We rent transport robots to warehouses, factories and event halls, where they get little care and go to a new customer every few months.
We need an indoor mobile robot with a lifting platform and a screen on a pole, to fetch and carry loaded racks.

1. About 800 units a year, at a middle price. Repairs over a unit's life matter more to us than the last saving in purchase.
2. It carries 300 kg on existing racks: 800 mm wide, 850 mm long, 900 mm high, with 255 mm free under the shelf and 700 mm between the legs. The load's centre may lie 100 mm off the platform's middle and 600 mm above the floor.
3. It raises a rack at least 20 mm off the floor within 8 s, and holds it there if power fails.
4. It travels at 1.0 m/s empty and 0.8 m/s loaded. Loaded, it takes 5 degree ramps, 10 mm thresholds and 30 mm gaps.
5. It drives along 900 mm aisles and, empty, turns round inside a 1,100 mm circle.
6. It stops within 1 m of noticing a person. Emergency stops are within reach at the front, at the rear and at standing height. The platform must not trap fingers.
7. The screen's centre stays between 1,000 and 1,350 mm above the floor.
8. It works 6 hours on a charge: a third standing, a third empty, a third loaded. One person changes the battery without tools in under a minute. It can also charge at a dock by itself.
9. People lean on the screen. Parked and empty, it takes 250 N at the screen's top edge without damage or tipping.
10. Trolleys will hit it at ankle height. What takes those hits must come off without dismantling the body.
11. One person can push a dead unit away. It weighs no more than 140 kg with its battery.

# The design

**What the racks and floors ask**

The loaded robot is taken as 300 + 130 = 430 kg, or 4.22 kN. A 5 degree ramp asks 368 N, and rolling at 2 percent another 84 N. The lift raises the payload and about 35 kg of deck, mast and head: 3.3 kN. A push of 250 N at the screen's top edge, 1.17 m up, tips with 293 N m.

**1. A low body with the mast at its front edge**

The platform must pass under 255 mm and then lift the rack 20 mm. I set the deck at 230 lowered and 280 raised: 25 mm of clearance, then 25 mm of lift. The mast stands on the deck, 396 mm ahead of the axle, and rises with it, so rack and mast never move against each other. A mast on the base would need a cut-out in the deck and a gap that opens and closes beside it. An 850 mm rack pushed up to the mast has its centre 53 mm behind the deck's middle, inside the allowed 100.

**2. Grip that grows with the load**

Two drive wheels in the middle let the robot turn on the spot; four castors stand at the corners.
- *All six wheels fixed to the frame:* at the foot of a 5 degree ramp the front castors, 340 mm ahead, stand 30 mm up. The drive wheels then hang 15 mm off the floor.
- *Sprung drive wheels:* 452 N of thrust at a grip of 0.4 needs 1.13 kN on the wheels at all times. The empty robot weighs only 1.28 kN, which would leave its four castors 0.15 kN.
- *Chosen:* a rocker on each side joins a drive wheel to its front castor, with its pivot 160 mm ahead of the axle. The drive wheels carry about 38 percent of the loaded robot, 1.59 kN, so the ramp asks a grip of 0.28. A load 100 mm further back takes 0.28 kN off them and asks 0.35. Up the slope its centre, 600 mm high, moves back another 52 mm and asks 0.39.

At the ramp's foot the rocker turns 5 degrees and the frame 1.5, so 3.5 degrees are needed. Buffers allow 3.75 up and 5 down. The beam is 19.05 mm S235 plate, on a 20 mm C45 pin in lined bushes.

**3. A base that is soft on the move and rigid when parked**

Free rockers would let the nose dip when somebody leans on the screen. A lockable, damped gas strut on each rocker locks whenever that wheel's brake is closed, and holds 3 kN. The robot then stands on castors whose contact lies at least 318 mm from the axle: 130 × 9.81 × 0.318 = 406 N m with its weight taken over the axle, against 293, or 305 with the deck raised. An oblique push from the side tips it over the line from drive wheel to castor, 260 mm from the middle, at only 332 N m.

That push sets the mast's height and the ballast. With a mast 100 mm taller and no ballast, 124 × 9.81 × 0.26 = 316 N m would stand against 330, and the robot would tip at 240 N. So the mast is kept short, and a 19.05 mm steel plate of 5.8 kg lies on the pan under the battery, opposite the mast.

**4. Wheel motors that leave the middle free**

Each wheel needs 452 × 0.0875 / 2 = 19.8 N m on the ramp. A geared motor behind the wheel would have only 40 mm between rocker and side plate. I use gearless hub motors inside the 175 mm wheels: 20 N m rated and 50 N m peak. The hollow 42CrMo4 axle is 25 mm thick. With the load fully forward, 0.92 kN at 65 mm bends it with about 40 MPa at the beam. The wheel turns on a 6005 and a 6003. The brakes hold 2 × 32 / 0.0875 = 730 N, twice the ramp's pull.

**5. Four screws and one belt lift the deck**

Between pan and lift frame there are 176 mm. A scissor lift with 600 mm arms and 140 mm between its pins would need 3.3 / 0.24 = 14 kN to start, and would fill the space for battery and electronics. Four Tr18 × 4 screws stand at the corners instead, and one toothed belt keeps them level.
- The motor's 0.64 N m, through 24:1 at 70 percent, the belt at 95 and the screws at 32, lifts 5.1 kN; 3.3 is needed.
- At 125 rpm the deck moves 8.3 mm/s, so 50 mm takes 6 s.
- A lead angle of 4.5 degrees locks the screws without power.
- With the load 100 mm off centre toward a corner a screw carries up to 1.7 kN, on its own 51101 thrust bearing.
- Four 20 mm posts in bronze bushes take side loads.

**6. A mast and head that people lean on**

The mast is a 96 × 47 mm extrusion with a 3.5 mm wall. At the deck, 235 N m over the wall's 11.8 cm³ gives 20 MPa. The 6.35 mm head bracket is 68 mm wide at its bend: 50 N m gives about 110 MPa, under 0.6 of yield. The mast's foot plate and its M6 screws still have to be worked out.

**7. People around it**

Two lidars at opposite corners look through the slot under the deck. Stop buttons sit on the mast, the front left corner and the rear. The two low ones screw into steel posts, so a kick does not load the shell. Pressure strips under the deck stop it from lowering and send it up again.

**8. Power, cables and the dead robot**

A 48 V, 17.5 Ah pack slides out at the rear and mates blind. Two brass contacts meet the dock. With the pack out, one lever opens both brakes through cables. Set, it stands in the pack's way, so the pack cannot go in while the brakes are held open. Motor leads leave through the axles' 10 mm bores, with slack for the rockers. The mast's harness hangs in a loop for the stroke. There are no hoses.

**Making it, at 800 a year**

- Frame: laser-cut steel, welded and powder coated; the pan is S355, the rest S235. Flat outlines need no forming tools; only the bumper rails are bent.
- Axles, pins, guide posts, bearing blocks and lift columns: turned; running surfaces on steel are ground.
- Deck: 12.7 mm 6061, laser cut, then milled. Mast: sawn 6063 extrusion, with screw ports in its section.
- Shells, slot covers, arches and head: moulded ABS; lenses, front panel and battery door: moulded PC. This asks for draft and even walls. Slot cover, arch and stop surround each serve two places from one mould.
- Bumpers: pressed EPDM, hooked over an aluminium T-section.
- Bought: motor parts, brakes, struts, castors, screws, belt, gearbox, drives, computers, sensors, safety relay, screen and battery.

**Assembly and service**

1. Weld and coat the frame and rockers.
2. Build the hub motors and fit them with their brakes to the rockers.
3. Fit castors, rockers, pins, struts and buffers.
4. Fit drives and computer, then lift screws, belt and gearmotor; tension the belt.
5. Fit columns, guides and switches, ballast plate, battery tray, electronics tray, cameras and lidars.
6. Slide in the battery, then fit the brake release, arches, bumpers, shells, slot covers and the battery's door.
7. Lay on the lift frame and tighten posts and columns where they settle; add deck, mast and head.

A bumper pulls off its carrier, and a wheel's outer lid comes off with six screws. The boards in the base are reached only with mast and deck off.

**Check against the brief**

The model that follows does not yet have the two further lidars asked for under 6, nor the upper pressure strip asked for there, nor the removable outer parts asked for under 10; these, the sums still open and the buyer's answers under 4 and 8 hold up its release.

1. Volume: suited to these processes. Price: not costed. Repairs: not shown. The boards lie under mast and deck, behind 14 screws; repair times have to be worked out.
2. Racks: met for size; the frame's strength under an off-centre load is to be tested. The robot is 620 wide between 700 mm legs, and 230 high under 255. The head starts above 910 mm, clear of a 900 mm rack.
3. Lift: met by calculation, 25 mm clear in 6 s, self-locking.
4. Speeds: met by calculation; 400 W at 20 N m is 20 rad/s, or 1.75 m/s. Ramp: the motors need 19.8 of their rated 20 N m, with rolling taken at 2 percent; their heat on a long ramp and the grip with a high load at the rear are to be tested. That load asks 0.39 of the 0.4 assumed, so stronger struts have to be worked out. A 30 mm gap lets a castor sink 3 mm; to be tested. **Threshold: missed from standstill and slowly astern.** The front castors carry 1.25 kN and need 1.16 kN of push at a 10 mm edge; grip gives 0.64. Ahead with a run-up it should pass; to be tested. The low body has no room for larger castors. Question to the buyer: may thresholds be taken only ahead with a run-up, or be given wedge strips?
5. Aisle: met by size when empty, 620 in 900 mm. A centred 800 mm rack leaves 50 mm a side; whether the steering keeps within that is to be tested. Turning circle: met, about 975 mm over head, bumpers and stop buttons.
6. Stopping: 0.15 + 0.5 = 0.65 m from 1 m/s. The worst case, loaded downhill on brakes alone, is estimated at 0.92 m; to be tested. **Noticing people in two wedges: missed.** The slot's wall hides a wedge at the left front and right rear from both lidars. There the robot relies on slow turning, bumpers and pressure strips. Each wedge needs a lidar of its own, wired to stop the wheels. Their places have to be worked out: the push buttons and the slot's wall must make room, and the pressure strips must cover the new lidars too. A carried rack's legs shade further wedges, to be worked out with them. Stop buttons: met, the mast's at 822 to 872 mm. The rear one stands 441 mm behind the axle, so a carried rack 100 mm off the middle overhangs it by 425 + 100 − 441 = 84 mm; hand or foot reaches it in the 280 mm free under the shelf. Finger protection: to be tested as the deck lowers, missed as it rises. It then closes the 25 mm under the shelf with no strip between; one along the deck's upper edge must stop the lift.
7. Screen: met, 1,061 to 1,111 mm.
8. Running time: 48 × 17.5 × 0.9 = 756 Wh usable at 110 W is 6.9 hours; to be tested. Loaded without a halt it is 4.9. The two further lidars will raise the 110 W to about 116, or 6.5 hours; a 15 Ah pack would then last only 5.6. Six hours at 116 W take 696 Wh, so a pack that has lost over 8 percent falls short. Question to the buyer: replace packs by then, or fit a larger one? Battery change and docking: provided for, to be tested.
9. Push on the screen: damage not shown until the mast's foot is worked out. Tipping, from the front or back: met by calculation, 406 N m against 305 with the deck up; to be tested. From the side: met by calculation, 130 × 9.81 × 0.26 = 332 N m, against 250 × 1.22 = 305 with the deck up. That is under a tenth to spare, with the weight again taken over the axle, so this push is to be tested too. On the move the struts only damp, and a hard pull can dip the nose.
10. Knocks: met for bumpers and wheel lids; missed for shells and wheel arches. The shells' screws lie under the deck, and a broken arch needs the shell off. Their outer parts must unscrew from outside with the deck on, at the cost of further moulds; where the shells part and how the arches are held has to be worked out.
11. Pushing by hand: provided for, but the battery must come out first. Mass: adding up the pieces gives about 130 kg with the ballast, which meets 140; to be weighed.

One more trade-off: braking down a ramp with a high, forward load brings its weight over the rocker pivots. The nose then settles on its buffers, and the front castors carry it. Loaded and downhill, the motors therefore brake at only 0.5 m/s²: 0.12 + 0.64 = 0.76 m is still within 1 m, and a test must show that the nose stays up. This takes 0.15 + 1.6 = 1.75 s, so the safety relay drops the brakes 2 s after a stop button; after 1.3 s they would catch the wheels still turning.

design.py (build123d, millimetres) builds the pieces and their assembly, and ends with product, the parts list, where each made piece names the folder of its shop programs. Its other words: bodies: what moves as one, the first standing still; joins: how the copies of a body hold; joints: a tree, each at 0 in the pose drawn; stops: copies that meet at the end of a range; loops: pins that close a linkage; couples: gears, screws, belts and cables; rolls: how it runs on the floor; cables: drawn only; order: each copy with the way it comes from, and how far; show: about six seconds of the product at work; along: threaded on before the wire is fixed; carries: the load of its use; yearly: how many are made in a year; spec: the ratings, loads, sizes and flows of such a product; drives: what moves each axis; tools: tool points with their payload. Part 1 of 5:

FILE: design.py
"""Indoor transport robot for 300 kg, with a lifting deck and a screen mast."""
import functools
import math

from build123d import *

# The front is -y and the robot's left is +x; the origin lies on the floor between the drive wheels.

SIDES = (1, -1)  # left, right
ENDS = (0, 180)  # turn about z of what stands at the front, and again at the rear
CLEAR = {3: 3.4, 4: 4.5, 5: 5.5, 6: 6.6, 8: 9}  # clearance holes
PITCH = {3: 0.5, 4: 0.7, 5: 0.8, 6: 1, 8: 1.25, 10: 1.5, 16: 1, 20: 1.5}
CLINCH = {3: 4.2, 4: 7.1}  # holes for self-clinching standoffs
SINK = 2.24  # ISO 10642 head, in diameters
LEAD_IN = 0.5  # chamfer at the mouth of a reamed hole or a pocket
SEAT_GRIP, JOURNAL_PLAY = 0.02, 0.01  # a bearing's seat is bored under size (N7); a fixed axle is ground to a slide fit (g6)
GLUE = 0.1  # bond line
PILOT = 2.8  # for 3.5 mm tapping screws

sin, cos, tan = (lambda a, f=f: f(math.radians(a)) for f in (math.sin, math.cos, math.tan))
ring_of = lambda radius, count, start=0: [(radius * cos(start + k * 360 / count), radius * sin(start + k * 360 / count)) for k in range(count)]
square_of = lambda w, h=None, x=0, y=0: [(x + a * w / 2, y + b * (h or w) / 2) for a in SIDES for b in SIDES]

PAYLOAD, TOP_SPEED = 300, 1000  # kg; mm a second, empty (800 loaded)

# Body shells
BODY_W, BODY_L, BODY_BOW, BODY_CORNER = 600, 909, 1000, 148
SKIRT_Z, CREASE_Z, CREASE_R, RIM_Z, RIM_IN = 50.5, 157, 4, 171, 31
WALL, LEAN = 3.5, 2  # the wall leans in from skirt to crease, for draft
LEDGE_IN = 47  # the slot cover lies on this ledge
BAND_IN, BAND_TOP, BEVEL = 6, 156, 5  # recess of the panel and the lenses
PANEL_Z, PANEL_R, PANEL_T, PANEL_LEDGE, PANEL_GAP = 67, 14, 3, 8, 0.5
PANEL_X = {"front": (162, 201), "rear": (104, 130)}  # half width at the foot and at the top
LENS_Z, LENS_IN, LENS_T = 136, 1, 2
LENS_END = {"front": (79, 85), "rear": (44, 50)}  # degrees round the corner, at the foot and at the top
STRIP_ARC = {"front": (26, 76), "rear": (12, 41)}  # LED strip behind the lens
STRIP_H, STRIP_T, STRIP_WIRE = 10, 1.5, 9  # each strip's 7 x 4 plug passes the hole behind it
BROW_BOW, BROW_IN = 1400, 7  # crescent facet over the front panel
SCOOP_Z, SCOOP_DEEP, SCOOP_X = (84, 116, 121), 2.2, 212  # shallow facet under each lens
OVAL_Z, OVAL_L, OVAL_H, OVAL_FLANGE, OVAL_T = 86, 58, 35, 4, 2.5  # window of the yellow stop surround
OVAL_ANGLE = {"front": 45, "rear": 24}  # degrees round the corner
STOP_OFF, STOP_D, STOP_HEAD, STOP_RISE, STOP_COLLAR = -10, 16, 29, 17, (27, 7)  # stop button for a 16 mm panel hole
STOP_THREAD, STOP_RIB, STOP_POST_W = 14, (18, 23, 5), 36  # it screws into a steel post; bore, outside and height of the surround's rib, which bears on that post
CONTACT_X, CONTACT_Z, CONTACT_D, CONTACT_H, CONTACT_STUD = 145, 98, 24, 5, 18  # charging contacts
CAMERA_X, CAMERA_Z, CAMERA_W, CAMERA_H, CAMERA_D, CAMERA_Y = 103, 145, 46, 16, 22, -435  # stereo camera
POCKET_X, POCKET_Z, POCKET_DEEP, POCKET_TURN = (79, 178), 127, 7, 3.3  # its scoop in the front panel
GRIP_W, GRIP_H, GRIP_Z = 80, 24, 122  # finger slot of the battery door
DOOR_SCREWS = [(x, z) for x in (-62, 62) for z in (95, 140)]
ARCH_R, ARCH_Z, ARCH_T, ARCH_X, ARCH_TOP_X, ARCH_DRAFT = 100, 91, 2.5, 246, 262, 1
ARCH_SCREW = (281, 112)
BUMPER_Z, BUMPER_TOP, BUMPER_OUT, BUMPER_T, BUMPER_END, BUMPER_R = 27, 50, 8, 2.5, 130, 6
BUMPER_MID, BUMPER_RAMP, ARCH_OUT = (BUMPER_Z + BUMPER_TOP) / 2, 12, 4  # each end ramps down to the arch's foot
CARRIER_STEM, CARRIER_HEAD, CARRIER_END, HOOK = (3, 10), (2, 17.6), 152, 3  # T-section (thickness, height) that the bumper hooks behind
CARRIER_SIDE, CARRIER_CORNER, CARRIER_BOW = 170, (75, 30), 4  # its screws: along the side, degrees round the corner and along the bow

# Slot cover
SLOT_T, SLOT_SEAM = 3, 8
COAMING_X, COAMING_Y, COAMING_R, COAMING_Z = 254, 355, 115, 212
COAMING_CUT = (125, 235)  # where the wall cuts the lidar's corner
NOTCH_W, NOTCH_Z = 172, 198
LIDAR_X, LIDAR_Y, LIDAR_D, LIDAR_TOP, LIDAR_FOOT, LIDAR_HOLES = 203, 342, 58, 212, 60, 48
COLLAR_D, COLLAR_H, COLLAR_GAP = 76, 5, 2.5
POWER_BUTTON, POWER_D, POWER_HEAD = (214, -353), 22, 27
COVER_POSTS = [(s * 262.5, y) for s in SIDES for y in (-138, -285)]
COVER_BOSSES = [(-98, -410), (42, -414), (193, -394)]
SHELL_POSTS = [(s * 134, -409) for s in SIDES]  # under the slot cover

# Deck, mast and head
DECK_W, DECK_L, DECK_CORNER, DECK_T, DECK_Z, DECK_EDGE, POCKET_EDGE = 590, 892, 140, 12.7, 230, 0.8, 0.3
DECK_SCREWS = [(s * 123, y) for s in SIDES for y in (-303, 8, 319)] + [(s * 217, y) for s in SIDES for y in (-195, 176)]
MAST_W, MAST_D, MAST_Y, MAST_TOP, MAST_WALL, MAST_STOP_Z = 96, 47, -396, 970, 3.5, 822
MAST_PORTS, PORT_D = [(s * 24, t * 15) for s in SIDES for t in SIDES], 11  # M6 screw ports
FOOT_W, FOOT_D, FOOT_T, FOOT_R, FOOT_PLAY, HARNESS_D = 160, 54, 9.53, 14, 0.5, 24
FOOT_SCREWS = [(s * 67, t * 13) for s in SIDES for t in SIDES]
HEAD_TILT, HEAD_Y, HEAD_Z = 30, -418, 1061  # the middle of the glass
HEAD_WEDGE, HEAD_DEEP, HEAD_WALL = 3, 50, 2.5  # the back leans further than the glass
HEAD_FACE = (170, 256, 9000, 16)  # width, length, bow of the ends, corner
HEAD_BROW, BROW_DEEP, BROW_SHIFT = (172, 276, 330, 18), 5, 1.2  # the crescent over the glass is the taller one
HEAD_BACK, BACK_SHIFT = (185, 309, 320, 24), 13
GLASS, GLASS_T, LCD, LCD_T = (165, 251, 13.5), 2, (143, 228), 5  # 10.1 inch touchscreen
GLASS_GAP, GLASS_BED = 1, 0.8  # it lies on foam tape
HEAD_BOSSES, BOSS_D, BACK_T = [(s * 62, t * 121) for s in SIDES for t in SIDES], 7, 3
EYE_W, EYE_H, EYE_Z, EYE_MOUTH, EYE_DEEP = 45, 13, 21, (96, 22), 3.8  # window under the head, at the floor of a bevelled recess
CHIN_RIB, SIDE_RIB, HEAD_RIB_T = (34, -121), (73.5, 78), 1.8  # two ribs beside it and two near the top bear on the head bracket, and take a push
MAP_Y, MAP_D, MAP_H, MAP_BLEND, MAP_TOP, MAP_LENS, MAP_SINK = -319, (38, 68), 8, 25, 1182, 14, 1.5  # boss of the mapping camera, whose glass lies in a bevelled dimple
NECK_Z, NECK_WALL, NECK_PLAY = 936, 3, 0.5
HEAD_STANDOFF, HEAD_PLATE_W, HEAD_EAR_X, HEAD_PLATE_Y = 13, 150, 84, (-130, 88)  # head bracket
HEAD_T, HEAD_BEND_R = 6.35, 10  # it takes a push of 250 N on the head's top at 0.6 of yield
HEAD_FOOT_W, HEAD_FOOT_END, HEAD_WINDOW_Y, MAP_TAB_W = 68, 21, 24, 36
MAP_BODY, MAP_SCREWS = (30, 26, 26), 18  # mapping camera
UI_BOARD, UI_Y, UI_HOLES = (96, 54), 57, (88, 46)  # interface computer
ANTENNAS = [(-80, 10, 90), (80, 10, 90), (0, 146, 0)]  # x, y and turn on the head's back
HEAD_SPACERS = [(s * 60, y) for s in SIDES for y in (-90, 75)]

# Welded frame
PAN_Z, PAN_T, PAN_IN = 25, 6.35, 8.4
FLOOR = PAN_Z + PAN_T
RAIL_H, RAIL_T, RAIL_END = 17.46, 3, 145  # the pivot pin goes in over it
POST_H = 135  # standoffs under the shells and the electronics tray
LEDGE_Z = FLOOR + POST_H
SLOT_Z = LEDGE_Z + WALL
SIDE_X, SIDE_T, SIDE_Y, SIDE_TOP = 146, 6.35, 250, 166
SIDE_WINDOW = (108, 76, 14, 0, 92)  # length, height, corner, y, z
BRIDGE_Y, BRIDGE_W, BRIDGE_X, BRIDGE_T = 245, 60, 180, 7.94
CORNER_SCREWS, CORNER_T = [(-170, -228), (-170, -262)], 6.35  # the lidar's bracket; countersunk screws centre it
WHEEL_NOTCH = [(158, 60, 20), (236, 60, 10), (246, 80, 6)]  # x, y and corner; a spanner reaches the axle's nut through it
RIB_Y, RIB_H, RIB_LOW, RIB_STEP, RIB_PLAY = -76, 32, 22, 176, 0.2  # cross rib from lug to lug; it is low under the rockers
CASTOR_X, CASTOR_Y, CASTOR_H, CASTOR_HOLE, CASTOR_BOLTS = 165, 340, 95, 138, 60
CASTOR_PAD, PAD_TAIL, CASTOR_PAD_T, CASTOR_PLATE, CASTOR_PLATE_T = (96, 90), 15, 9.53, 84, 4
PAD_TOP = CASTOR_H + CASTOR_PAD_T
GUSSET_TOP, GUSSET_FOOT = (128, 213), (100, 240)  # x of its ends, under the rear castor's pad and on the pan
CASTOR_D, CASTOR_TYRE, CASTOR_TRAIL = 75, 18, 22

# Rockers
PIVOT_Y, PIVOT_Z, PIVOT_D = -160, 70, 20
ROCK_UP, ROCK_DOWN = 3.75, 5  # swing of the front arm; the foot of a 5 degree ramp asks 3.5, and the nose would meet the floor at 5
BEAM_X, BEAM_T, BEAM_PAD = 211, 19.05, 54  # BEAM_X: its outer face
TUBE_D, TUBE_L, TUBE_PLAY = 38.1, 76, 0.4
BUSH_D, BUSH_L, BUSH_T, BUSH_FLANGE, BUSH_GRIP = 23, 16.5, 1.5, 30, 0.05
TUBE_X = SIDE_X + SIDE_T + TUBE_PLAY + BUSH_T
LUG_X, LUG_W, LUG_TOE = TUBE_X + TUBE_L + BUSH_T + TUBE_PLAY, 50, 105
PIN_L, PIN_HEAD = LUG_X + SIDE_T - SIDE_X + 1.5, (40, 4)
PIN_SCREWS = ring_of(15, 2)  # they hold the pin in, and keep it from turning
BUFFER_Y, BUFFER_D, BUFFER_H = -255, 20, 20
UPPER_BUFFER, BUFFER_POST_D, PEG, PEG_GRIP = (148, -295), 15, (10, 8), 0.04  # a post on the castor's pad meets it
SEAT_X, SEAT_T, SEAT_SCREWS = (128, 163), 9.53, (139, 21)  # the upper buffer's bracket; x and half the spacing of its screws
STRUT_X, STRUT_Y, STRUT_Z, STRUT_EAR = (BEAM_X + LUG_X) / 2, (-235, -85), 140, 14  # its eyes on the lug and on the beam, and the metal round their screws
STRUT_EYE, STRUT_TUBE, STRUT_ROD, STRUT_VALVE = (22, 18), (22, 22, 94), (10, 60), (20, 106, 133)  # diameter, then width or places along it
SHOULDER, SHOULDER_THREAD, SHOULDER_NECK, SHOULDER_HEAD = (12, 20), (10, 16), (7.9, 3.1), (18, 9)  # ISO 7379: diameter and length
SHOULDER_WAY = 14  # a driver passes the side plate to the lug's screw

# Hub motors: z runs outward from the rocker's face
WHEEL_D, TYRE_Z, TYRE_R = 175, (41, 89), 7
AXLE_Z = WHEEL_D / 2
RIM_D, RIM_BORE, RIM_SPAN, RIM_LIP, RIM_MOUTH = 154, 138, (38, 88), 81, 100  # under the tyre
RIM_EDGE, RIM_STEP = 140, 84
SPIGOT_PLAY = 0.1  # of both lids in the rim
LID_D, LID_T, LID_SCREW_R, DOME_D, DOME_Z = 136, 4, 57, (100, 80), 99
SPOKES, SPOKE_R, SPOKE_W, SPOKE_DEEP = 10, (13, 34), (3.4, 6), 2.5
DISH_D, DISH_DEEP = (18, 76), 0.8  # the spokes lie sunk between a hub and a ring
INNER_LID_Z, INNER_SCREW_R, NECK_D, NECK_FLATS, NECK_SPAN = 34, 73, 58, 52, (23, 45)
SEAL, INNER_BEARING, OUTER_BEARING = (30, 40, 7), (25, 47, 12), (17, 35, 10)  # 6005 and 6003
OUTER_BEARING_Z, END_FLOAT, ENCODER_D = 83, 0.2, (44, 54)
STACK_Z, STATOR_D, MAGNET_BORE, CARRIER_Z, SLOTS, STATOR_GRIP = (44.5, 76.5), 125.5, 126.5, (59, 75), 27, 0.04
YOKE_D, TOOTH_W, SHOE_T, SLOT_MOUTH, COIL_R, COIL_END = (66, 76), 6, 1.5, 5, (39, 60.5), 3.5
AXLE_END, AXLE_THREAD, AXLE_SEAT, AXLE_COLLAR, AXLE_BORE, AXLE_PORT = -43, 20, INNER_BEARING[0], 31, 10, (8, 52)
SLEEVE_FLANGE, SLEEVE_BORE, AXLE_WASHER = (44, 5), AXLE_SEAT + 0.03, (21, 37, 3)  # the nut draws collar, bearing and sleeve against the beam with 30 kN (120 N m)
AXLE_KEYS = [(8, 7, 16, AXLE_SEAT, -9), (8, 7, 14, AXLE_SEAT, 67)]  # DIN 6885: width, height, length, shaft, z
KEY_DEPTH = {4: (2.5, 1.8), 8: (4, 3.3)}  # in the shaft, in the hub
BRAKE_D, BRAKE_L, BRAKE_DISC, BRAKE_BOLTS = 116, 33, (92, 24, 29), ring_of(43, 3, 90)
BRAKE_CAM, BRAKE_ARM, BRAKE_EAR, BRAKE_TURN = (108, 14, 18), 75, (30, 35), 15  # hand release: its ring, arm, cable stops and degrees
READER_SCREWS = [(s * 8, -26) for s in SIDES]

# Lift
STROKE, OVERRUN, LEAD, WORM_RATIO = 50, 2, 4, 24
LIFT_X, LIFT_Y = 105, 170
LIFT_FRAME_T = 9.53
LIFT_Z = DECK_Z - DECK_T - LIFT_FRAME_T
FLOAT_HOLE, FLOAT_POCKET = 10, (19, 6.2)  # each post and column finds its own place under the frame, within 1, before its screw is tightened
RUNNER_X, RUNNER_Y, CROSS_Y, CROSS_X, TONGUE, HARNESS_SLOT = (84, 140), (-325, 332), (148, 213), 235, (80, -421), (26, -295)
GUIDE_D, GUIDE_BUSH, GUIDE_FLANGE, GUIDE_BOLTS = 20, (32, 42), (54, 8), ring_of(21.5, 4, 45)
BRIDGE_TOP = LIFT_Z - OVERRUN - GUIDE_BUSH[1]
BRIDGE_Z = BRIDGE_TOP - BRIDGE_T
GUIDE_PILOT, GUIDE_PLAY, PILOT_PLAY = 5, 0.08, 0.2
GUIDE_L = GUIDE_PILOT + GUIDE_BUSH[1] + STROKE + 2 * OVERRUN
GUIDE_STOP = (28, 4.76)  # the ring under each post
BLOCK_D, BLOCK_H, BLOCK_FLANGE, BLOCK_PILOT, BLOCK_BOLTS = 42, 32, (74, 10), (36, 4), ring_of(31, 3, 90)
RADIAL, RADIAL_Z, THRUST, THRUST_Z = (12, 28, 8), (2, 24), (12, 26, 9), 14  # two 6001 take the belt's pull, and a 51101 between them the load
SPACER, LOCK_NUT = (17, 1), (10, 16, 5)  # M10 x 1 takes up the screw's end play
PULLEY_TEETH, BELT_PITCH, BELT_W, PULLEY_L = 30, 5, 25, 30
PULLEY_R, PULLEY_Z = PULLEY_TEETH * BELT_PITCH / math.tau, FLOOR + BLOCK_H + SPACER[1]
BELT_LAND, BELT_BACK, BELT_Z = 0.572, 1.168, PULLEY_Z + PULLEY_L / 2
SCREW_D, SCREW_TOP, NUT_Z, NUT_D, NUT_L, NUT_FLANGE, NUT_BOLTS = 18, 190, 101, 26, 35, (48, 10), ring_of(19, 3, 90)
COLUMN_L, COLUMN_D, COLUMN_BORE, COLUMN_FLANGE, COLUMN_CAP = LIFT_Z - NUT_Z - NUT_FLANGE[1], 31, 20, 12, 14
GEAR_AT, GEAR_POST_H, GEAR_PLATE_T = (-LIFT_X, 0), 65, 4.76
GEAR_Z = FLOOR + GEAR_POST_H + GEAR_PLATE_T
GEAR_POSTS, GEAR_BOLTS = [(-138, -52), (-138, 72), (-60, 72), (-22, -48)], ring_of(34, 4, 45)
GEARBOX, WORM_OFF, MOTOR_FACE, MOTOR_W, MOTOR_L = (80, 97, 62), 31, 55, 60, 135
MOTOR_BOLTS = ring_of(35, 4, 45)
IDLER_AT, IDLER_D, IDLER_W, IDLER_SLOT = (-48.5, -25), 32, 28, 10
SLIDE, SLIDE_T, SLIDE_REACH, JACK_EDGE = (50.8, 25.4, 20), 4.76, 40, -19  # an angle that hangs over the plate's edge, where a screw draws the idler tight
# One switch sees the nut's lower edge arrive, the other the upper edge of the column's flange; both are set in slots.
LIMIT_Z, LIMIT_GAP, LIMIT_SLOT, LIMIT_EAR = (NUT_Z, NUT_Z + NUT_FLANGE[1] + COLUMN_FLANGE + STROKE), 1, (14.5, 8.5), (28, 186)

# Battery and electronics
SHEET_T, BEND_R = 3.04, 4  # trays and brackets
HEAD_PLATE_Z = HEAD_STANDOFF - HEAD_T
BAY_POST_H, BAY_T, BAY_Y, BAY_SIDE, BAY_END, BAY_PLAY = 45, 2.28, (205, 426), 30, 54, 0.5
BAY_LIP, BAY_FLARE, BAY_LEAD = 12, 18, 20  # the lip runs down to the shell's sill and the walls flare, both at this angle
BAY_POSTS = square_of(90, 124, 0, 352)
BAY_Z = FLOOR + BAY_POST_H + BAY_T
BALLAST, BALLAST_Y, BALLAST_WAY, BALLAST_SCREWS = (180, 220, 19.05), 322, 12, square_of(140, 110, 0, 352)  # a plate under the battery; the bay's standoffs pass through it
BATTERY_W, BATTERY_Y, BATTERY_H, BATTERY_RUNNER, BATTERY_OUT = 160, (203, 444), 76, 3, 260
BATTERY_NOSE = (16, 4)  # length and depth of the taper at its sides and top; the runners ramp up over the same length
PLUG, PLUG_Z, PLUG_LEAD, LATCH, LATCH_Y, LATCH_LIFT = (36, 14), 116, 2, (16, 6), 439, 6
RELEASE_BASE, RELEASE_SCREWS, RELEASE_OUTLET = (44, 44, 4), [(s * 14, 0) for s in SIDES], (56, 7)  # the brakes' release, on the rear bridge; y and z of its cables
RELEASE_PIVOT, RELEASE_BAR, RELEASE_RING, RELEASE_TURN = (42, -1), (12, 6, 9), (48, 22, 32), 90  # its lever: y and z; width, thickness and tail; the finger ring; degrees
TRAY, TRAY_POSTS, BOARD_STANDOFF = (280, 424), square_of(124, 250), 10  # from bridge to bridge, so that it covers the belt
COLUMN_HOLE, SWITCH_NOTCH = 52, 14
FRONT_WAY = -168
CABLE_WAY, CABLE_WAYS, EDGE_TRIM = (96, 20), [(4, 124, 0), (105, 60, 90), (2, FRONT_WAY, 0)], (1.2, 3)  # x, y and turn; wall and lip of their trim
CLIP_AT, CLIP_REACH, CLIP_T = (200, 108), 11, 1.2  # P-clip of each motor's cable
HARNESS_X, TIE_Y, TIE_MOUNT, TIE_DROP = 35, -360, (20, 3), 5.3  # the mast's harness is tied under the front bridge and under the deck
HARNESS_Z = DECK_Z - DECK_T - TIE_DROP
BOARD_Z, BOARD_T, BOARD_CORNER = LEDGE_Z + BOARD_STANDOFF, 1.6, 3
POWER_BOARD, POWER_AT, CONTROL_BOARD, CONTROL_AT, BOARD_EDGE = (150, 96), (0, 62), (96, 66), (-30, -72), 5
# Where the boards' sockets open, from each board's middle
POWER_PLUGS = {"battery": (-22, 48), "contactor": (4, 48), "charger": (32, 48), "left drive": (75, 26), "right drive": (-75, 26), "lift drive": (75, 4),
               "chopper": (75, -26), "computer": (-40, -48), "head": (-5, -48), "controller": (30, -48)}
CONTROL_PLUGS = {"supply": (-22, 33), "CAN": (1, 33), "relay": (24, 33), "limits": (-24, -33), "buttons": (0, -33), "lights": (24, -33), "computer": (-48, 0)}
RELAY, RELAY_AT, RELAY_PLUGS = (70, 84, 23), (72, -68), (18, 13)  # it is wired at its ends, clear of the lift frame
DRIVE, DRIVE_HOLES, DRIVE_AT, LIFT_DRIVE_AT = (140, 80, 32), (128, 60), (160, 100), (58, -25)
DRIVE_PLUGS = {"motor": (-42, 12, 12), "brake": (-22, 10, 6), "supply": (0, 16, 9), "CAN": (22, 14, 6), "safety": (43, 18, 6)}  # x, width, height; the motor's slim plug passes the axle's nut
COMPUTER, COMPUTER_Y, COMPUTER_HOLES = (140, 104, 44), -328, (156, 80)
COMPUTER_PLUGS = {"front lidar": (-50, 29, 14, 11), "controller": (-25, 29, 10, 5), "head": (25, 29, 14, 11), "rear lidar": (50, 29, 14, 11),  # x, z, width, height
                  "right camera": (-50, 13, 13, 6), "supply": (-25, 13, 11, 9), "speaker": (0, 13, 6, 4), "left camera": (50, 13, 13, 6)}
CONTACTOR_AT, CONTACTOR_HOLES = (0, 98), 52
SPEAKER_Y, SPEAKER_HOLES = -150, 42
CHOPPER, CHOPPER_AT, CHOPPER_HOLES, CHOPPER_PLUG = (94, 41, 28), (84, 52), 84, (22, 0)
PINCH_W, PINCH_T, PINCH_OUT, PINCH_LOBE = 24, 2.5, 1, 34  # switch strips under the deck: over the slot's wall and the arches, with a lobe over each lidar
NOTCH_STRIP = (2 * TONGUE[0], PINCH_W)  # over each notch: under the deck at the rear, and under the lift frame's tongue in front
MAST_PLUG, MAST_OUTLET = (18, 22, 13), 16  # nose, body and its length; it goes up into the mast's foot
SOCKET_SCREWS, SOCKET_FLANGE = [(s * 17.5, 0) for s in SIDES], 2
CAMERA_FOOT, CAMERA_FOOT_SCREWS, CAMERA_HOLES = (150, 22), [(s * 55, -397) for s in SIDES], 34
CAMERA_PLUG, CAMERA_WAY = (13, 6), (20, 12, 3)  # USB socket in each camera's back, and the window that its plug passes


# ---------------------------------------------------------------- shapes that several pieces share

UP = (Align.CENTER, Align.CENTER, Align.MIN)
DOWN = (Align.CENTER, Align.CENTER, Align.MAX)


def corner_of(width, length, bow, corner):
    """Centre of the corner arc of a bowed outline, and the angle at which it meets the bow."""
    x = width / 2 - corner
    angle = math.degrees(math.asin(x / (bow - corner)))
    return x, length / 2 - bow + (bow - corner) * cos(angle), angle


def outline(width, length, bow, corner, inset=0.0):
    """Straight sides, bowed ends and round corners, set in by inset."""
    x, y, angle = corner_of(width, length, bow, corner)
    side, mid, knee = ((x + (corner - inset) * sin(a), y + (corner - inset) * cos(a)) for a in (90, 45 + angle / 2, angle))
    edges = []
    for s in SIDES:
        a, b, c, d, e, f = [(s * k * p[0], s * p[1]) for k, p in ((1, side), (1, mid), (1, knee), (-1, knee), (-1, mid), (-1, side))]
        edges += [Edge.make_line((a[0], -a[1]), a), Edge.make_three_point_arc(a, b, c),
                  Edge.make_three_point_arc(c, (0, s * (length / 2 - inset)), d), Edge.make_three_point_arc(d, e, f)]
    return Wire(edges)


BODY = (BODY_W, BODY_L, BODY_BOW, BODY_CORNER)
CORNER_X, CORNER_Y, CORNER_ANGLE = corner_of(*BODY)


def hull(*rows):
    """The body's outline, lofted through rows of (inset, z)."""
    return Solid.make_loft([outline(*BODY, inset).moved(Location((0, 0, z))) for inset, z in rows], ruled=True)


def lean_at(z):
    return LEAN * (z - SKIRT_Z) / (CREASE_Z - SKIRT_Z)


def slab(x0, x1, y0, y1, z0, z1):
    return Solid.make_box(x1 - x0, y1 - y0, z1 - z0, Plane((x0, y0, z0)))


def rounded(*corners):
    """A face through corners (x, y) or (x, y, radius)."""
    face = Face(Wire.make_polygon([c[:2] for c in corners]))
    for x, y, r in (c for c in corners if len(c) > 2):
        face = face.fillet_2d(r, [face.vertices().sort_by_distance((x, y, 0))[0]])
    return face


def between(*sections):
    """A ruled solid through sections of (plane, face)."""
    return Solid.make_loft([plane.from_local_coords(face.outer_wire()) for plane, face in sections], ruled=True)


def oval(length, height):
    r, x = height / 2, (length - height) / 2
    return Face(Wire([Edge.make_line((-x, -r), (x, -r)), Edge.make_three_point_arc((x, -r), (x + r, 0), (x, r)),
                      Edge.make_line((x, r), (-x, r)), Edge.make_three_point_arc((-x, r), (-x - r, 0), (-x, -r))]))


def oblong(w, h, r, x=0, y=0):
    return rounded(*((x + a * w / 2, y + b * h / 2, r) for a, b in ((-1, -1), (1, -1), (1, 1), (-1, 1))))


def lathe(*profile):
    """A solid of revolution about z, from points (diameter, z)."""
    return Solid.revolve(Face(Wire.make_polygon([(d / 2, 0, z) for d, z in profile])), 360, Axis.Z)


def both_ends(points):
    return [*points, *((-x, -y) for x, y in points)]


def mirrored(shape):
    return shape.mirror(Plane.YZ)


def steps(*rows, ease=0.5, bore=False):
    """The profile (diameter, z) of rows (diameter, from z, to z), with a lead-in chamfer on each edge that stands out."""
    way, points = -1 if bore else 1, []
    for k, (d, z0, z1) in enumerate(rows):
        first, last = (d > 0 and (not 0 <= j < len(rows) or way * (d - rows[j][0]) > 2 * ease) for j in (k - 1, k + 1))
        points += [(d - 2 * way * ease, z0), (d, z0 + ease)] if first else [(d, z0)]
        points += [(d, z1 - ease), (d - 2 * way * ease, z1)] if last else [(d, z1)]
    return points


def turned(outside, inside=None):
    return lathe(*outside, *reversed(inside or [(0, outside[0][1]), (0, outside[-1][1])]))


def drill(points, d, z, depth, sink=0.0, plane=Plane.XY):
    """Holes against the plane's z, from height z; sink: the diameter of a countersink."""
    mouth = [(sink, 0), (d, (d - sink) / 2)] if sink else [(d, 0)]
    tool = lathe((0, 0), *mouth, (d, -depth), (0, -depth))
    return [tool.moved(plane.location * Location((x, y, z))) for x, y in points]


def blind_taps(points, size, z, depth, plane=Plane.XY):
    """Tapped holes: the thread to depth, the tap drill three pitches further."""
    core, tip = size - PITCH[size], depth + 3 * PITCH[size]
    tool = lathe((0, 0), (size, 0), (size, -depth), (core, -depth), (core, -tip), (0, -tip - 0.3 * core))
    return [tool.moved(plane.location * Location((x, y, z))) for x, y in points]


def pierced(face, *groups):
    """A flat face less groups of (points, diameter)."""
    return face.cut(*(Face(Wire.make_circle(d / 2)).moved(Location(p)) for points, d in groups for p in points)).face()


def flange(thickness, radius, face, width, angle, root, *further):
    """A flange bent up (or down, if the angle is negative) from a sheet's edge; root: the plane at that edge, with y outward; further: its own flanges."""
    axis = Axis((0, 0, thickness + radius if angle > 0 else -radius), (1 if angle > 0 else -1, 0, 0))
    edge = Face(Wire.make_polygon([(-width / 2, 0, 0), (width / 2, 0, 0), (width / 2, 0, thickness), (-width / 2, 0, thickness)]))
    legs = [Solid.extrude(face, (0, 0, thickness)), *(flange(thickness, radius, *f) for f in further)]
    return root.from_local_coords(Solid.revolve(edge, abs(angle), axis).fuse(*(leg.rotate(axis, abs(angle)) for leg in legs)))


def edge_at(x, y, turn=0):
    return Plane(Location((x, y, 0), (0, 0, turn)))


def plate(face, thickness):
    with BuildPart() as part:
        extrude(face, amount=thickness, dir=(0, 0, 1))
    return part.part


# ---------------------------------------------------------------- shells and covers
# Both shells are drawn as the front one; the rear one is turned about z when it is placed.

def corner_plane(angle, z, inset=0.0):
    """On the body's left front corner, angle degrees round from straight ahead: x along the wall, y up, z outward."""
    r = BODY_CORNER - inset
    return Plane((CORNER_X + r * sin(angle), -CORNER_Y - r * cos(angle), z), (cos(angle), sin(angle), 0), (sin(angle), -cos(angle), 0))


def contact_plane(side):
    r = BODY_BOW - lean_at(CONTACT_Z)
    angle = math.degrees(math.asin(side * CONTACT_X / r))
    return Plane((r * sin(angle), BODY_BOW - BODY_L / 2 - r * cos(angle), CONTACT_Z), (cos(angle), sin(angle), 0), (sin(angle), -cos(angle), LEAN / (CREASE_Z - SKIRT_Z)))


def panel_face(end, grow, top):
    """The panel's trapezium, seen from outside."""
    foot, head = PANEL_X[end]
    slope = (head - foot) / (BAND_TOP - PANEL_Z)
    (x0, z0), (x1, z1) = ((foot + grow * math.hypot(1, slope) + slope * (z - PANEL_Z), z) for z in (PANEL_Z - grow, top))
    return rounded((-x0, z0, PANEL_R + grow), (x0, z0, PANEL_R + grow), (x1, z1), (-x1, z1))


def panel_prism(end, grow, top, flare=0.0):
    """The trapezium drawn through the wall; flare widens it for each mm outward."""
    depths = (BODY_L / 2 - 45, BODY_L / 2 + 10)
    return between(*((Plane.XZ.offset(y), panel_face(end, grow + flare * (y - BODY_L / 2 + BAND_IN), top)) for y in depths))


def lens_zone(end, grow=0.0, flare=0.0):
    """The stretch of the left corner that a lens takes, up to its slanted outer end."""
    foot, top = (corner_plane(a, z, BAND_IN) for a, z in zip(LENS_END[end], (LENS_Z, BAND_TOP)))
    along = (top.origin - foot.origin).cross((foot.z_dir + top.z_dir).normalized() + foot.x_dir * flare).normalized()
    along = along if along.dot(foot.x_dir) > 0 else -along
    return slab(PANEL_X[end][0], 320, -480, -270, 110, 175).split(Plane(foot.origin + along * grow, z_dir=along), Keep.BOTTOM)


def arch_cone(radius, side=1):
    """The wheel arch's surface, with draft toward the inside."""
    x0, x1 = ARCH_X - 14, BODY_W / 2 + 20
    r0, r1 = (radius + (x - BODY_W / 2) * tan(ARCH_DRAFT) for x in (x0, x1))
    return Solid.make_cone(r0, r1, x1 - x0, Plane((side * x0, 0, ARCH_Z), (0, 0, -1), (side, 0, 0)))


def oval_window(end):
    wall = corner_plane(OVAL_ANGLE[end], OVAL_Z)
    return between((wall.offset(-9), oval(OVAL_L - 5, OVAL_H - 2).moved(Location((3, 0)))), (wall.offset(3), oval(OVAL_L + 11, OVAL_H + 6).moved(Location((-2, 0)))))


def panel_window(end):
    return panel_prism(end, -PANEL_LEDGE, BAND_TOP - 0.6, tan(2))


@functools.cache
def shell_room(end):
    """The inside of a shell: it steps in behind the recess, and never out again on the way up."""
    inner, step = WALL + lean_at(CREASE_Z - 2.5), BAND_IN + WALL
    with BuildPart() as bulge:
        add(panel_prism(end, WALL, RIM_Z))
        band = lens_zone(end, WALL + 2) & slab(0, 320, -480, -270, LENS_Z - WALL - 2, RIM_Z)
        add([band, mirrored(band)])
        add(hull((step - 0.3, SKIRT_Z), (step + 0.9, RIM_Z + 1)), mode=Mode.SUBTRACT)
    with BuildPart() as room:
        add(hull((WALL + lean_at(10), 10), (inner, CREASE_Z - 2.5), (RIM_IN, LEDGE_Z)))
        add(hull((LEDGE_IN, LEDGE_Z - 1), (LEDGE_IN + 0.2, SLOT_Z)))
        add(bulge.part, mode=Mode.SUBTRACT)
    return room.part


def panel_bevel(end):
    """It widens outward from the panel's slanted edges, which lie further back at the top."""
    foot, head = (BODY_L / 2 - BAND_IN - x ** 2 / BODY_BOW / 2 for x in PANEL_X[end])
    lean = (foot - head) / (BAND_TOP - PANEL_Z)
    edges = Plane((0, -foot - lean * PANEL_Z, 0), (1, 0, 0), (0, -1, lean))
    return between(*((edges.offset(out), panel_face(end, 0.8 + 0.45 * out, CREASE_Z + 6)) for out in (-4, 30)))


@functools.cache
def corner_scoop():
    (low, deep, high), (foot, head) = SCOOP_Z, PANEL_X["front"]
    scoop = slab(170, 320, -480, -330, low - 8, high + 1).split(Plane((SCOOP_X, -428, deep), z_dir=(1, -0.6, (foot - head) / (BAND_TOP - PANEL_Z))))
    return scoop - hull((-0.6, low - 9), (lean_at(deep) + SCOOP_DEEP + 1.4, deep), (-0.6, high + 2)).moved(Location((3, 0, 0)))


def shell(end):
    with BuildPart() as recess:
        add(panel_bevel(end))
        add(hull((-3, 30), (-3, PANEL_Z - BEVEL), (BAND_IN, PANEL_Z - 0.3), (BAND_IN, BAND_TOP), (-2, BAND_TOP + 0.8), (-2, 180)), mode=Mode.SUBTRACT)
        lens = lens_zone(end, 0, 0.7) - hull((-3, 100), (-3, LENS_Z - BEVEL - 2), (BAND_IN, LENS_Z), (BAND_IN, BAND_TOP), (-2, BAND_TOP + 0.8), (-2, 180))
        add([lens, mirrored(lens)])
    with BuildPart() as part:
        add(hull((0, SKIRT_Z), (LEAN, CREASE_Z), (RIM_IN - 0.5, RIM_Z)))
        fillet(part.edges().filter_by_position(Axis.Z, CREASE_Z - 0.1, CREASE_Z + 0.1), CREASE_R)
        add(slab(-320, 320, 0, 480, 0, 200), mode=Mode.SUBTRACT)
        add([arch_cone(ARCH_R + ARCH_T + 0.4, s) for s in SIDES], mode=Mode.SUBTRACT)
        add(hull((RIM_IN + 0.6, SLOT_Z), (RIM_IN + 0.5, RIM_Z + 1)), mode=Mode.SUBTRACT)
        add(shell_room(end), mode=Mode.SUBTRACT)
        add([recess.part, panel_window(end), oval_window(end)], mode=Mode.SUBTRACT)
        add([corner_scoop(), mirrored(corner_scoop())], mode=Mode.SUBTRACT)
        if end == "front":
            brow = Plane((0, BROW_BOW - BODY_L / 2 + BROW_IN, BAND_TOP + 1), (1, 0, 0), (0, 0, 1))
            add(slab(-220, 220, -470, -410, BAND_TOP + 1.2, RIM_Z) - Solid.make_cone(BROW_BOW, BROW_BOW - 9, 14, brow), mode=Mode.SUBTRACT)
        with Locations(*(wire_plane(end, s) for s in SIDES)):  # the LED strips' leads
            Cylinder(STRIP_WIRE / 2, 20, mode=Mode.SUBTRACT)
        with Locations(*((x, y, LEDGE_Z) for x, y in COVER_BOSSES)):
            Cone(3.2, 3.4, 6, align=DOWN)
            Cylinder(PILOT / 2, 14, mode=Mode.SUBTRACT)
        with Locations(*((x, y, LEDGE_Z) for x, y in COVER_POSTS)):
            Cylinder(CLEAR[4] / 2, 10, mode=Mode.SUBTRACT)
        add(drill(SHELL_POSTS, CLEAR[4], SLOT_Z, 5, SINK * 4), mode=Mode.SUBTRACT)
    return part.part


def wire_plane(end, side):
    wall = corner_plane(STRIP_ARC[end][0] + 2, (LENS_Z + BAND_TOP) / 2, BAND_IN)
    return Plane((side * wall.origin.X, wall.origin.Y, wall.origin.Z), (1, 0, 0), (0, -1, 0))


def make_front_shell():
    return shell("front")


def make_rear_shell():
    with BuildPart() as part:
        add(shell("rear"))
        with Locations(*(contact_plane(s).offset(1) for s in SIDES)):
            Cylinder(CLEAR[6] / 2, 8, align=DOWN, mode=Mode.SUBTRACT)
    return part.part


def panel_blank(end):
    with BuildPart() as part:
        add(hull((BAND_IN - GLUE - PANEL_T, PANEL_Z - 5), (BAND_IN - GLUE - PANEL_T, BAND_TOP + 5)))
        add(panel_prism(end, -PANEL_GAP, BAND_TOP - PANEL_GAP), mode=Mode.INTERSECT)
        add(panel_room(), mode=Mode.SUBTRACT)
    return part.part


def panel_room():
    return hull((BAND_IN - GLUE, 20), (BAND_IN - GLUE, 200))


def camera_scoop(grow):
    """A wedge that is deepest at the camera's inner end and runs out toward the lens."""
    (x0, x1), y = POCKET_X, BODY_L / 2 - BAND_IN + PANEL_T
    floor = Plane((x0, -(y - x0 ** 2 / BODY_BOW / 2 - POCKET_DEEP - grow), 0), (cos(POCKET_TURN), sin(POCKET_TURN), 0), (sin(POCKET_TURN), -cos(POCKET_TURN), 0))
    top = BAND_TOP - PANEL_GAP - PANEL_T + grow * 0.6
    faces = [rounded((-grow - k * 2, POCKET_Z - grow - k * 4, 10 + grow), (x1 - x0 + grow, POCKET_Z - grow - k * 4), (x1 - x0 + grow, top + k * 0.4), (-grow - k * 2, top + k * 0.4)) for k in (0, 1)]
    return between((floor, faces[0]), (floor.offset(12), faces[1]))


def camera_bulges():
    bulge = camera_scoop(PANEL_T) & hull((BAND_IN - 1, 20), (BAND_IN - 1, 200))
    return [bulge, mirrored(bulge)]


def make_front_panel():
    with BuildPart() as part:
        add(panel_blank("front"))
        add(camera_bulges())
        add([camera_scoop(0), mirrored(camera_scoop(0))], mode=Mode.SUBTRACT)
        with BuildSketch(Plane.XZ.offset(-CAMERA_Y - 5)):
            with Locations(*((s * CAMERA_X, CAMERA_Z) for s in SIDES)):
                RectangleRounded(CAMERA_W - 4, CAMERA_H - 4, 4)
        extrude(amount=20, mode=Mode.SUBTRACT)
    return part.part


DOOR_FACE = BODY_L / 2 - BAND_IN + GLUE + PANEL_T
DOOR_SEAT = DOOR_FACE - DOOR_SCREWS[0][0] ** 2 / BODY_BOW / 2 - 1  # where the screws' heads lie


def door_pads():
    return [Solid.make_cone(5.6, 5.9, 4, Plane((x, -BATTERY_Y[1], z), z_dir=(0, -1, 0))) for x, z in DOOR_SCREWS]


def make_battery_door():
    """The battery's face, drawn at the front like the rear shell."""
    with BuildPart() as part:
        add([panel_blank("rear"), *door_pads()])
        with BuildSketch(Plane.XZ.offset(BATTERY_Y[1])):
            with Locations((0, GRIP_Z)):
                SlotOverall(GRIP_W, GRIP_H)
        extrude(amount=12, mode=Mode.SUBTRACT)
        add(drill(DOOR_SCREWS, CLEAR[4], DOOR_SEAT, 9, 0, Plane.XZ) + drill(DOOR_SCREWS, 8.4, DOOR_SEAT + 3, 3, 0, Plane.XZ), mode=Mode.SUBTRACT)
    return part.part


def lens_stretch(end, inward=0.0):
    return lens_zone(end, -PANEL_GAP - inward) - panel_prism(end, inward, 180)


def lens_room(end):
    """Behind the lens, and between the two legs that it stands on."""
    return hull((BAND_IN - GLUE, 110), (BAND_IN - GLUE, LENS_Z + PANEL_GAP + LENS_T), (LENS_IN + LENS_T, LENS_Z + PANEL_GAP + LENS_T + 0.3),
                (LENS_IN + LENS_T, BAND_TOP - PANEL_GAP - LENS_T - 0.3), (BAND_IN - GLUE, BAND_TOP - PANEL_GAP - LENS_T), (BAND_IN - GLUE, 180))


def lens(end, side):
    with BuildPart() as part:
        add(hull((BAND_IN + 1, LENS_Z + PANEL_GAP), (LENS_IN, LENS_Z + PANEL_GAP + 0.4), (LENS_IN, BAND_TOP - PANEL_GAP - 0.4), (BAND_IN + 1, BAND_TOP - PANEL_GAP)))
        add(lens_stretch(end), mode=Mode.INTERSECT)
        add(lens_room(end), mode=Mode.SUBTRACT)
        if side < 0:
            mirror(about=Plane.YZ, mode=Mode.REPLACE)
    return part.part


def make_front_left_lens():
    return lens("front", 1)


def make_front_right_lens():
    return lens("front", -1)


def make_rear_right_lens():
    return lens("rear", 1)


def make_rear_left_lens():
    return lens("rear", -1)


SURROUND = {end: corner_plane(angle, OVAL_Z, 7.5) for end, angle in OVAL_ANGLE.items()}  # the flat floor on which the stop button seats
STOP_SEAT = {end: Location(floor) * Location((STOP_OFF, 0, 0)) for end, floor in SURROUND.items()}

def make_stop_surround():
    """A yellow plate, bonded behind the shell's oval window. Its rib stands on the stop post, so no press reaches the bond."""
    wall = SURROUND["front"].to_local_coords(hull((WALL + GLUE, SKIRT_Z), (WALL + GLUE + LEAN, CREASE_Z)))
    bore, outside, high = STOP_RIB
    with BuildPart() as part:
        add(between((Plane.XY.offset(-OVAL_T), oval(OVAL_L + 2 * OVAL_FLANGE, OVAL_H + 2 * OVAL_FLANGE)), (Plane.XY.offset(5), oval(OVAL_L + 2 * OVAL_FLANGE - 0.4, OVAL_H + 2 * OVAL_FLANGE - 0.4))))
        add(wall, mode=Mode.INTERSECT)
        add(between((Plane.XY, oval(OVAL_L - 2, OVAL_H - 2)), (Plane.XY.offset(6), oval(OVAL_L + 1, OVAL_H + 1))), mode=Mode.SUBTRACT)
        with Locations((STOP_OFF, 0, -OVAL_T)):
            Cone(outside / 2, outside / 2 + 0.1, high, align=DOWN)
        with Locations((STOP_OFF, 0, 0)):
            Cone(bore / 2 + 0.15, bore / 2, OVAL_T + high, align=DOWN, mode=Mode.SUBTRACT)
    return part.part


def bumper_section(inset, trim):
    """The bumper's rounded nose, trim inside its skin."""
    z0, z1, r = BUMPER_Z + trim, BUMPER_TOP - trim, BUMPER_R - trim
    x = trim - BUMPER_OUT
    return rounded((-inset, z0), (-x, z0, r), (-x, z1, r), (-inset, z1))


def round_the_end(section, end_y):
    """A section (x outward from the body's outline, y up), led round the front between y = -end_y on both sides."""
    start = Plane((BODY_W / 2, -end_y, 0), (1, 0, 0), (0, -1, 0)).from_local_coords(section)
    side = Solid.extrude(start, (0, end_y - CORNER_Y, 0))
    corner = Solid.revolve(start.moved(Location((0, end_y - CORNER_Y, 0))), 90 - CORNER_ANGLE, Axis((CORNER_X, -CORNER_Y, 0), (0, 0, -1)))
    knee = corner_plane(CORNER_ANGLE, 0)
    bow = Solid.revolve(Plane(knee.origin, knee.z_dir, -knee.x_dir).from_local_coords(section), 2 * CORNER_ANGLE, Axis((0, BODY_BOW - BODY_L / 2, 0), (0, 0, -1)))
    return side.fuse(corner, bow, mirrored(corner), mirrored(side))


def bumper_hollow():
    """Room for the contact strip and the carrier's head, behind which the two hooks close on its stem."""
    w = (BUMPER_TOP - BUMPER_Z) / 2 - BUMPER_T - HOOK
    throat = rounded((-PAN_IN - 1, BUMPER_MID - w), (0, BUMPER_MID - w), (0, BUMPER_MID + w), (-PAN_IN - 1, BUMPER_MID + w))
    room = (bumper_section(PAN_IN - CARRIER_STEM[0] + GLUE, BUMPER_T) + throat).face()
    return round_the_end(room, RAIL_END).fuse(round_the_end(throat, BUMPER_END + 4))


def make_bumper():
    ramp = Plane((BODY_W / 2 + ARCH_OUT, -BUMPER_END, 0), z_dir=(BUMPER_RAMP, BUMPER_OUT - ARCH_OUT, 0))
    with BuildPart() as part:
        add(round_the_end(bumper_section(PAN_IN - GLUE, 0), BUMPER_END))
        for plane in (ramp, Plane((-ramp.origin.X, ramp.origin.Y, 0), z_dir=(-ramp.z_dir.X, ramp.z_dir.Y, 0))):
            split(bisect_by=plane, keep=Keep.BOTTOM)
        add(bumper_hollow(), mode=Mode.SUBTRACT)
    return part.part


def arch_profile(inset):
    """The shell's section, which the arch's outer edge follows."""
    x = BODY_W / 2 - inset
    face = rounded((ARCH_X - 20, BUMPER_Z), (x + ARCH_OUT, BUMPER_Z), (x + ARCH_OUT, BUMPER_TOP), (x + 0.5, SKIRT_Z + 2), (x - LEAN + 0.5, CREASE_Z + 0.5), (x - RIM_IN, SLOT_Z + SLOT_T), (ARCH_TOP_X - inset, 200), (ARCH_X - 20, 200))
    return Solid.extrude(Plane.XZ.offset(-200).from_local_coords(face), (0, -400, 0))


def arch_lug():
    """The flat lugs by which the arch is screwed to the pan."""
    sections = ((ARCH_SCREW[0] - 8, BUMPER_END - 8, ARCH_T - 0.15), (BODY_W / 2 + 2, BUMPER_END - 7, ARCH_T + 0.35))
    return between(*((Plane.YZ.offset(x), rounded((-w, FLOOR), (w, FLOOR), (w, FLOOR + t), (-w, FLOOR + t))) for x, w, t in sections))


def make_wheel_arch():
    foot = BUMPER_END - 0.5
    with BuildPart() as part:
        add(arch_cone(ARCH_R + ARCH_T))
        add(arch_profile(0), mode=Mode.INTERSECT)
        add(slab(0, ARCH_X, -200, 200, 0, 200), mode=Mode.SUBTRACT)
        add(slab(0, BODY_W / 2 + ARCH_OUT - ARCH_T, -200, 200, 0, FLOOR), mode=Mode.SUBTRACT)
        add(slab(BODY_W / 2 + ARCH_OUT - ARCH_T, BODY_W / 2 + ARCH_OUT, -foot, foot, BUMPER_Z, BUMPER_TOP))  # feet in line with the bumpers
        add(arch_lug())
        add(arch_cone(ARCH_R), mode=Mode.SUBTRACT)
        with Locations(*((ARCH_SCREW[0], s * ARCH_SCREW[1], FLOOR) for s in SIDES)):
            Cylinder(CLEAR[4] / 2, 10, mode=Mode.SUBTRACT)
    return part.part


def coaming(inset):
    """The upright wall of the slot cover, as a solid with draft."""
    def face(i):
        x, y, k = COAMING_X - i, COAMING_Y - i, i * tan(22)
        return rounded((x, 60), (-x, 60), (-x, k - COAMING_CUT[1], 30 - i), (k - COAMING_CUT[0], -y, 30 - i), (x, -y, COAMING_R - i))
    return between((Plane.XY.offset(SLOT_Z - 1), face(inset)), (Plane.XY.offset(COAMING_Z + bool(inset)), face(inset + 1.2)))


def cover_room():
    """What lies under the slot cover's floor and within its wall."""
    with BuildPart() as room:
        add([slab(-400, 400, -500, 100, 100, SLOT_Z), coaming(SLOT_T)])
    return room.part


def collar_room():
    top = SLOT_T + COLLAR_H
    return lathe((0, 0), (COLLAR_D - 4, 0), (LIDAR_D + 2 * COLLAR_GAP, top - 1.5), (LIDAR_D + 2 * COLLAR_GAP, top), (0, top)).moved(Location((-LIDAR_X, -LIDAR_Y, SLOT_Z)))


def make_slot_cover():
    top = SLOT_Z + SLOT_T
    with BuildPart() as part:
        add(hull((RIM_IN + 1, SLOT_Z), (RIM_IN + 1.3, top)))
        add(coaming(0))
        with Locations((-LIDAR_X, -LIDAR_Y, top)):
            Cone(COLLAR_D / 2, LIDAR_D / 2 + COLLAR_GAP + 2, COLLAR_H, align=UP)
        add(cover_room(), mode=Mode.SUBTRACT)
        add(slab(-320, 320, -SLOT_SEAM / 2, 480, 0, 300), mode=Mode.SUBTRACT)
        add([arch_cone(ARCH_R + ARCH_T + 0.4, s) for s in SIDES], mode=Mode.SUBTRACT)
        with BuildSketch(Plane.XZ.offset(COAMING_Y - 10)):
            add(rounded((-NOTCH_W / 2, NOTCH_Z, 3), (NOTCH_W / 2, NOTCH_Z, 3), (NOTCH_W / 2 + 2, COAMING_Z + 2), (-NOTCH_W / 2 - 2, COAMING_Z + 2)))
        extrude(amount=20, mode=Mode.SUBTRACT)
        add(collar_room(), mode=Mode.SUBTRACT)
        with Locations((*POWER_BUTTON, top)):
            Cylinder(POWER_D / 2 + 0.15, 10, mode=Mode.SUBTRACT)
        with Locations(*((x, y, top) for x, y in COVER_POSTS)):
            Cylinder(CLEAR[4] / 2, 10, mode=Mode.SUBTRACT)
        with Locations(*((x, y, top) for x, y in COVER_BOSSES)):
            Cylinder(2, 10, mode=Mode.SUBTRACT)
    return part.part


# ---------------------------------------------------------------- head
# The head's own frame lies on its open back: x across, y up the slope, z toward the glass.

SCREEN = Location((0, HEAD_Y, HEAD_Z), (90 - HEAD_TILT, 0, 0))
FACE = Plane(Location((0, 0, HEAD_DEEP), (HEAD_WEDGE, 0, 0)))  # the glass, in the head's frame
HEAD = SCREEN * FACE.location.inverse()
LEVEL = HEAD.inverse()  # the robot's frame, seen from the head's


def head_body(inset, past=0.0):
    face, brow, back = (Face(outline(*s, inset)) for s in (HEAD_FACE, HEAD_BROW, HEAD_BACK))
    brow, back = brow.moved(Location((0, BROW_SHIFT))), (Plane((0, BACK_SHIFT, -past)), back)
    if inset:
        return between((FACE.offset(-BROW_DEEP), brow), back)
    return between((FACE, face), (FACE.offset(-BROW_DEEP), brow), back)


EYE_SLOPE = 9  # the head's underside slopes by this much from the square
EYE_Y = -133  # the face of the camera under the head
EYE = Plane((0, -138.2, EYE_Z), (1, 0, 0), (0, -cos(EYE_SLOPE), sin(EYE_SLOPE)))
MAP = Plane(LEVEL * Location((0, MAP_Y, MAP_TOP)))


def map_boss(inset=0.0):
    crown = Plane.XZ.from_local_coords(rounded((0, 0), (0, -MAP_H), (MAP_D[1] / 2, -MAP_H), (MAP_D[0] / 2, 0, MAP_BLEND)))
    return MAP.offset(-inset).from_local_coords(Solid.revolve(crown, 360, Axis.Z))


@functools.cache
def head_room():
    """The inside of the housing, round its four screw bosses, four ribs and the pad behind the camera's recess."""
    with BuildPart() as room:
        add([head_body(HEAD_WALL, 0.5), map_boss(MAP_SINK + 2).split(FACE.offset(-BROW_DEEP), Keep.BOTTOM)])
        with Locations(*((x, y, 0) for x, y in HEAD_BOSSES)):
            Cone(BOSS_D / 2, BOSS_D / 2 + 0.7, HEAD_DEEP + 10, align=UP, mode=Mode.SUBTRACT)
        with BuildSketch(Plane.XY.offset(HEAD_STANDOFF)):
            with Locations(CHIN_RIB):
                Rectangle(HEAD_RIB_T, 25, align=(Align.CENTER, Align.MAX))
            with Locations(SIDE_RIB):
                Rectangle(25, HEAD_RIB_T, align=(Align.MIN, Align.CENTER))
            mirror(about=Plane.YZ)
        extrude(amount=HEAD_DEEP, taper=-0.5, mode=Mode.SUBTRACT)
        with BuildSketch(Plane.YZ):
            add(rounded((EYE_Y - 10, HEAD_STANDOFF - 10), (EYE_Y - 0.6, HEAD_STANDOFF), (EYE_Y - 0.3, HEAD_DEEP - 8), (EYE_Y - 10, HEAD_DEEP - 8)))
        extrude(amount=EYE_MOUTH[0] / 2, both=True, mode=Mode.SUBTRACT)
    return room.part


def eye_window():
    return between((EYE.offset(-8), oblong(EYE_W - 1, EYE_H - 1.5, 4)), (EYE.offset(-EYE_DEEP), oblong(EYE_W, EYE_H, 4.5)), (EYE.offset(1), oblong(*EYE_MOUTH, 10)))


def head_moulding():
    with BuildPart() as part:
        add([head_body(0), map_boss()])
        add([head_room(), eye_window()], mode=Mode.SUBTRACT)
        with BuildSketch(FACE.offset(-GLASS_T - GLASS_BED)):
            RectangleRounded(GLASS[0] + 2 * GLASS_GAP, GLASS[1] + 2 * GLASS_GAP, GLASS[2] + GLASS_GAP)
        extrude(amount=GLASS_T + GLASS_BED + 1, taper=-HEAD_WEDGE - 1, mode=Mode.SUBTRACT)
        with BuildSketch(FACE):
            RectangleRounded(LCD[0] + 2, LCD[1] + 2, 2)
        extrude(amount=-BROW_DEEP - 1, mode=Mode.SUBTRACT)
        with Locations(*((x, y, 0) for x, y in HEAD_BOSSES)):  # cored from under the glass
            add(lathe((0, -1), (PILOT - 0.15, -1), (PILOT + 0.1, 12), (3.8, 12), (4.9, HEAD_DEEP + 10), (0, HEAD_DEEP + 10)), mode=Mode.SUBTRACT)
    return part.part


def make_head_housing():
    with BuildPart() as part:
        add(head_moulding())
        add(drill([(0, 0)], MAP_LENS, 0, 6, MAP_LENS + 2 * MAP_SINK, MAP), mode=Mode.SUBTRACT)
    return part.part


def neck(wall):
    """The sleeve round the mast's top, in the robot's frame; with no wall, its bore."""
    def section(z):
        grow = 2 * (NECK_PLAY + wall + (z - NECK_Z) * tan(0.6))
        return Plane.XY.offset(z).shift_origin((0, MAST_Y, z)), oval(MAST_W + grow, MAST_D + grow)
    return between(section(NECK_Z - (not wall)), section(NECK_Z + 150))


def back_moulding():
    """Drawn upright, as it is moulded."""
    back = Plane(HEAD)
    with BuildPart() as part:
        with BuildSketch(back):
            with Locations((0, BACK_SHIFT)):
                add(Face(outline(*HEAD_BACK)))
        extrude(amount=-BACK_T)
        add(neck(NECK_WALL).split(back.offset(-1), Keep.BOTTOM))
        add(neck(0), mode=Mode.SUBTRACT)
    return part.part


def make_head_back():
    with BuildPart() as part:
        add(back_moulding())
        with BuildSketch(Plane(HEAD)):
            with Locations(*HEAD_BOSSES):
                Circle(2)
            with Locations(*HEAD_SPACERS):
                Circle(CLEAR[4] / 2)
        extrude(amount=-BACK_T, mode=Mode.SUBTRACT)
    return part.part


SLOPE = 90 - HEAD_TILT - HEAD_WEDGE  # of the head bracket
_KNEE_Z = MAST_TOP - HEAD_BEND_R  # the axis of the foot's bend
_KNEE_Y = HEAD.position.Y - (HEAD_PLATE_Z - HEAD_BEND_R - (_KNEE_Z - HEAD.position.Z) * cos(SLOPE)) / sin(SLOPE)
HEAD_KNEE = (LEVEL * Location((0, _KNEE_Y, _KNEE_Z))).position.Y
HEAD_PLATE = HEAD * Location((0, 0, HEAD_PLATE_Z))
MAP_TAB = HEAD_PLATE * Location((0, HEAD_PLATE_Y[1], HEAD_T + HEAD_BEND_R)) * Location((0, 0, 0), (90 - SLOPE, 0, 0)) * Location((0, 0, -HEAD_T - HEAD_BEND_R))
MAP_SCREW_Y = MAP_TOP - 25 - MAP_TAB.position.Z
EYE_SCREWS = [(s * CAMERA_HOLES / 2, EYE_Y + CAMERA_D / 2 + 2) for s in SIDES]


# Drilled after bending: (frame, points, diameter)
HEAD_HOLES = [(Location(), HEAD_SPACERS, CLINCH[4]), (Location(), square_of(*UI_HOLES, 0, UI_Y), CLINCH[3]), (Location(), EYE_SCREWS, CLEAR[3]),
              (HEAD_PLATE.inverse() * Location((0, MAST_Y, MAST_TOP)), MAST_PORTS, CLEAR[6]),
              (HEAD_PLATE.inverse() * MAP_TAB, [(s * MAP_SCREWS / 2, MAP_SCREW_Y) for s in SIDES], CLEAR[3])]
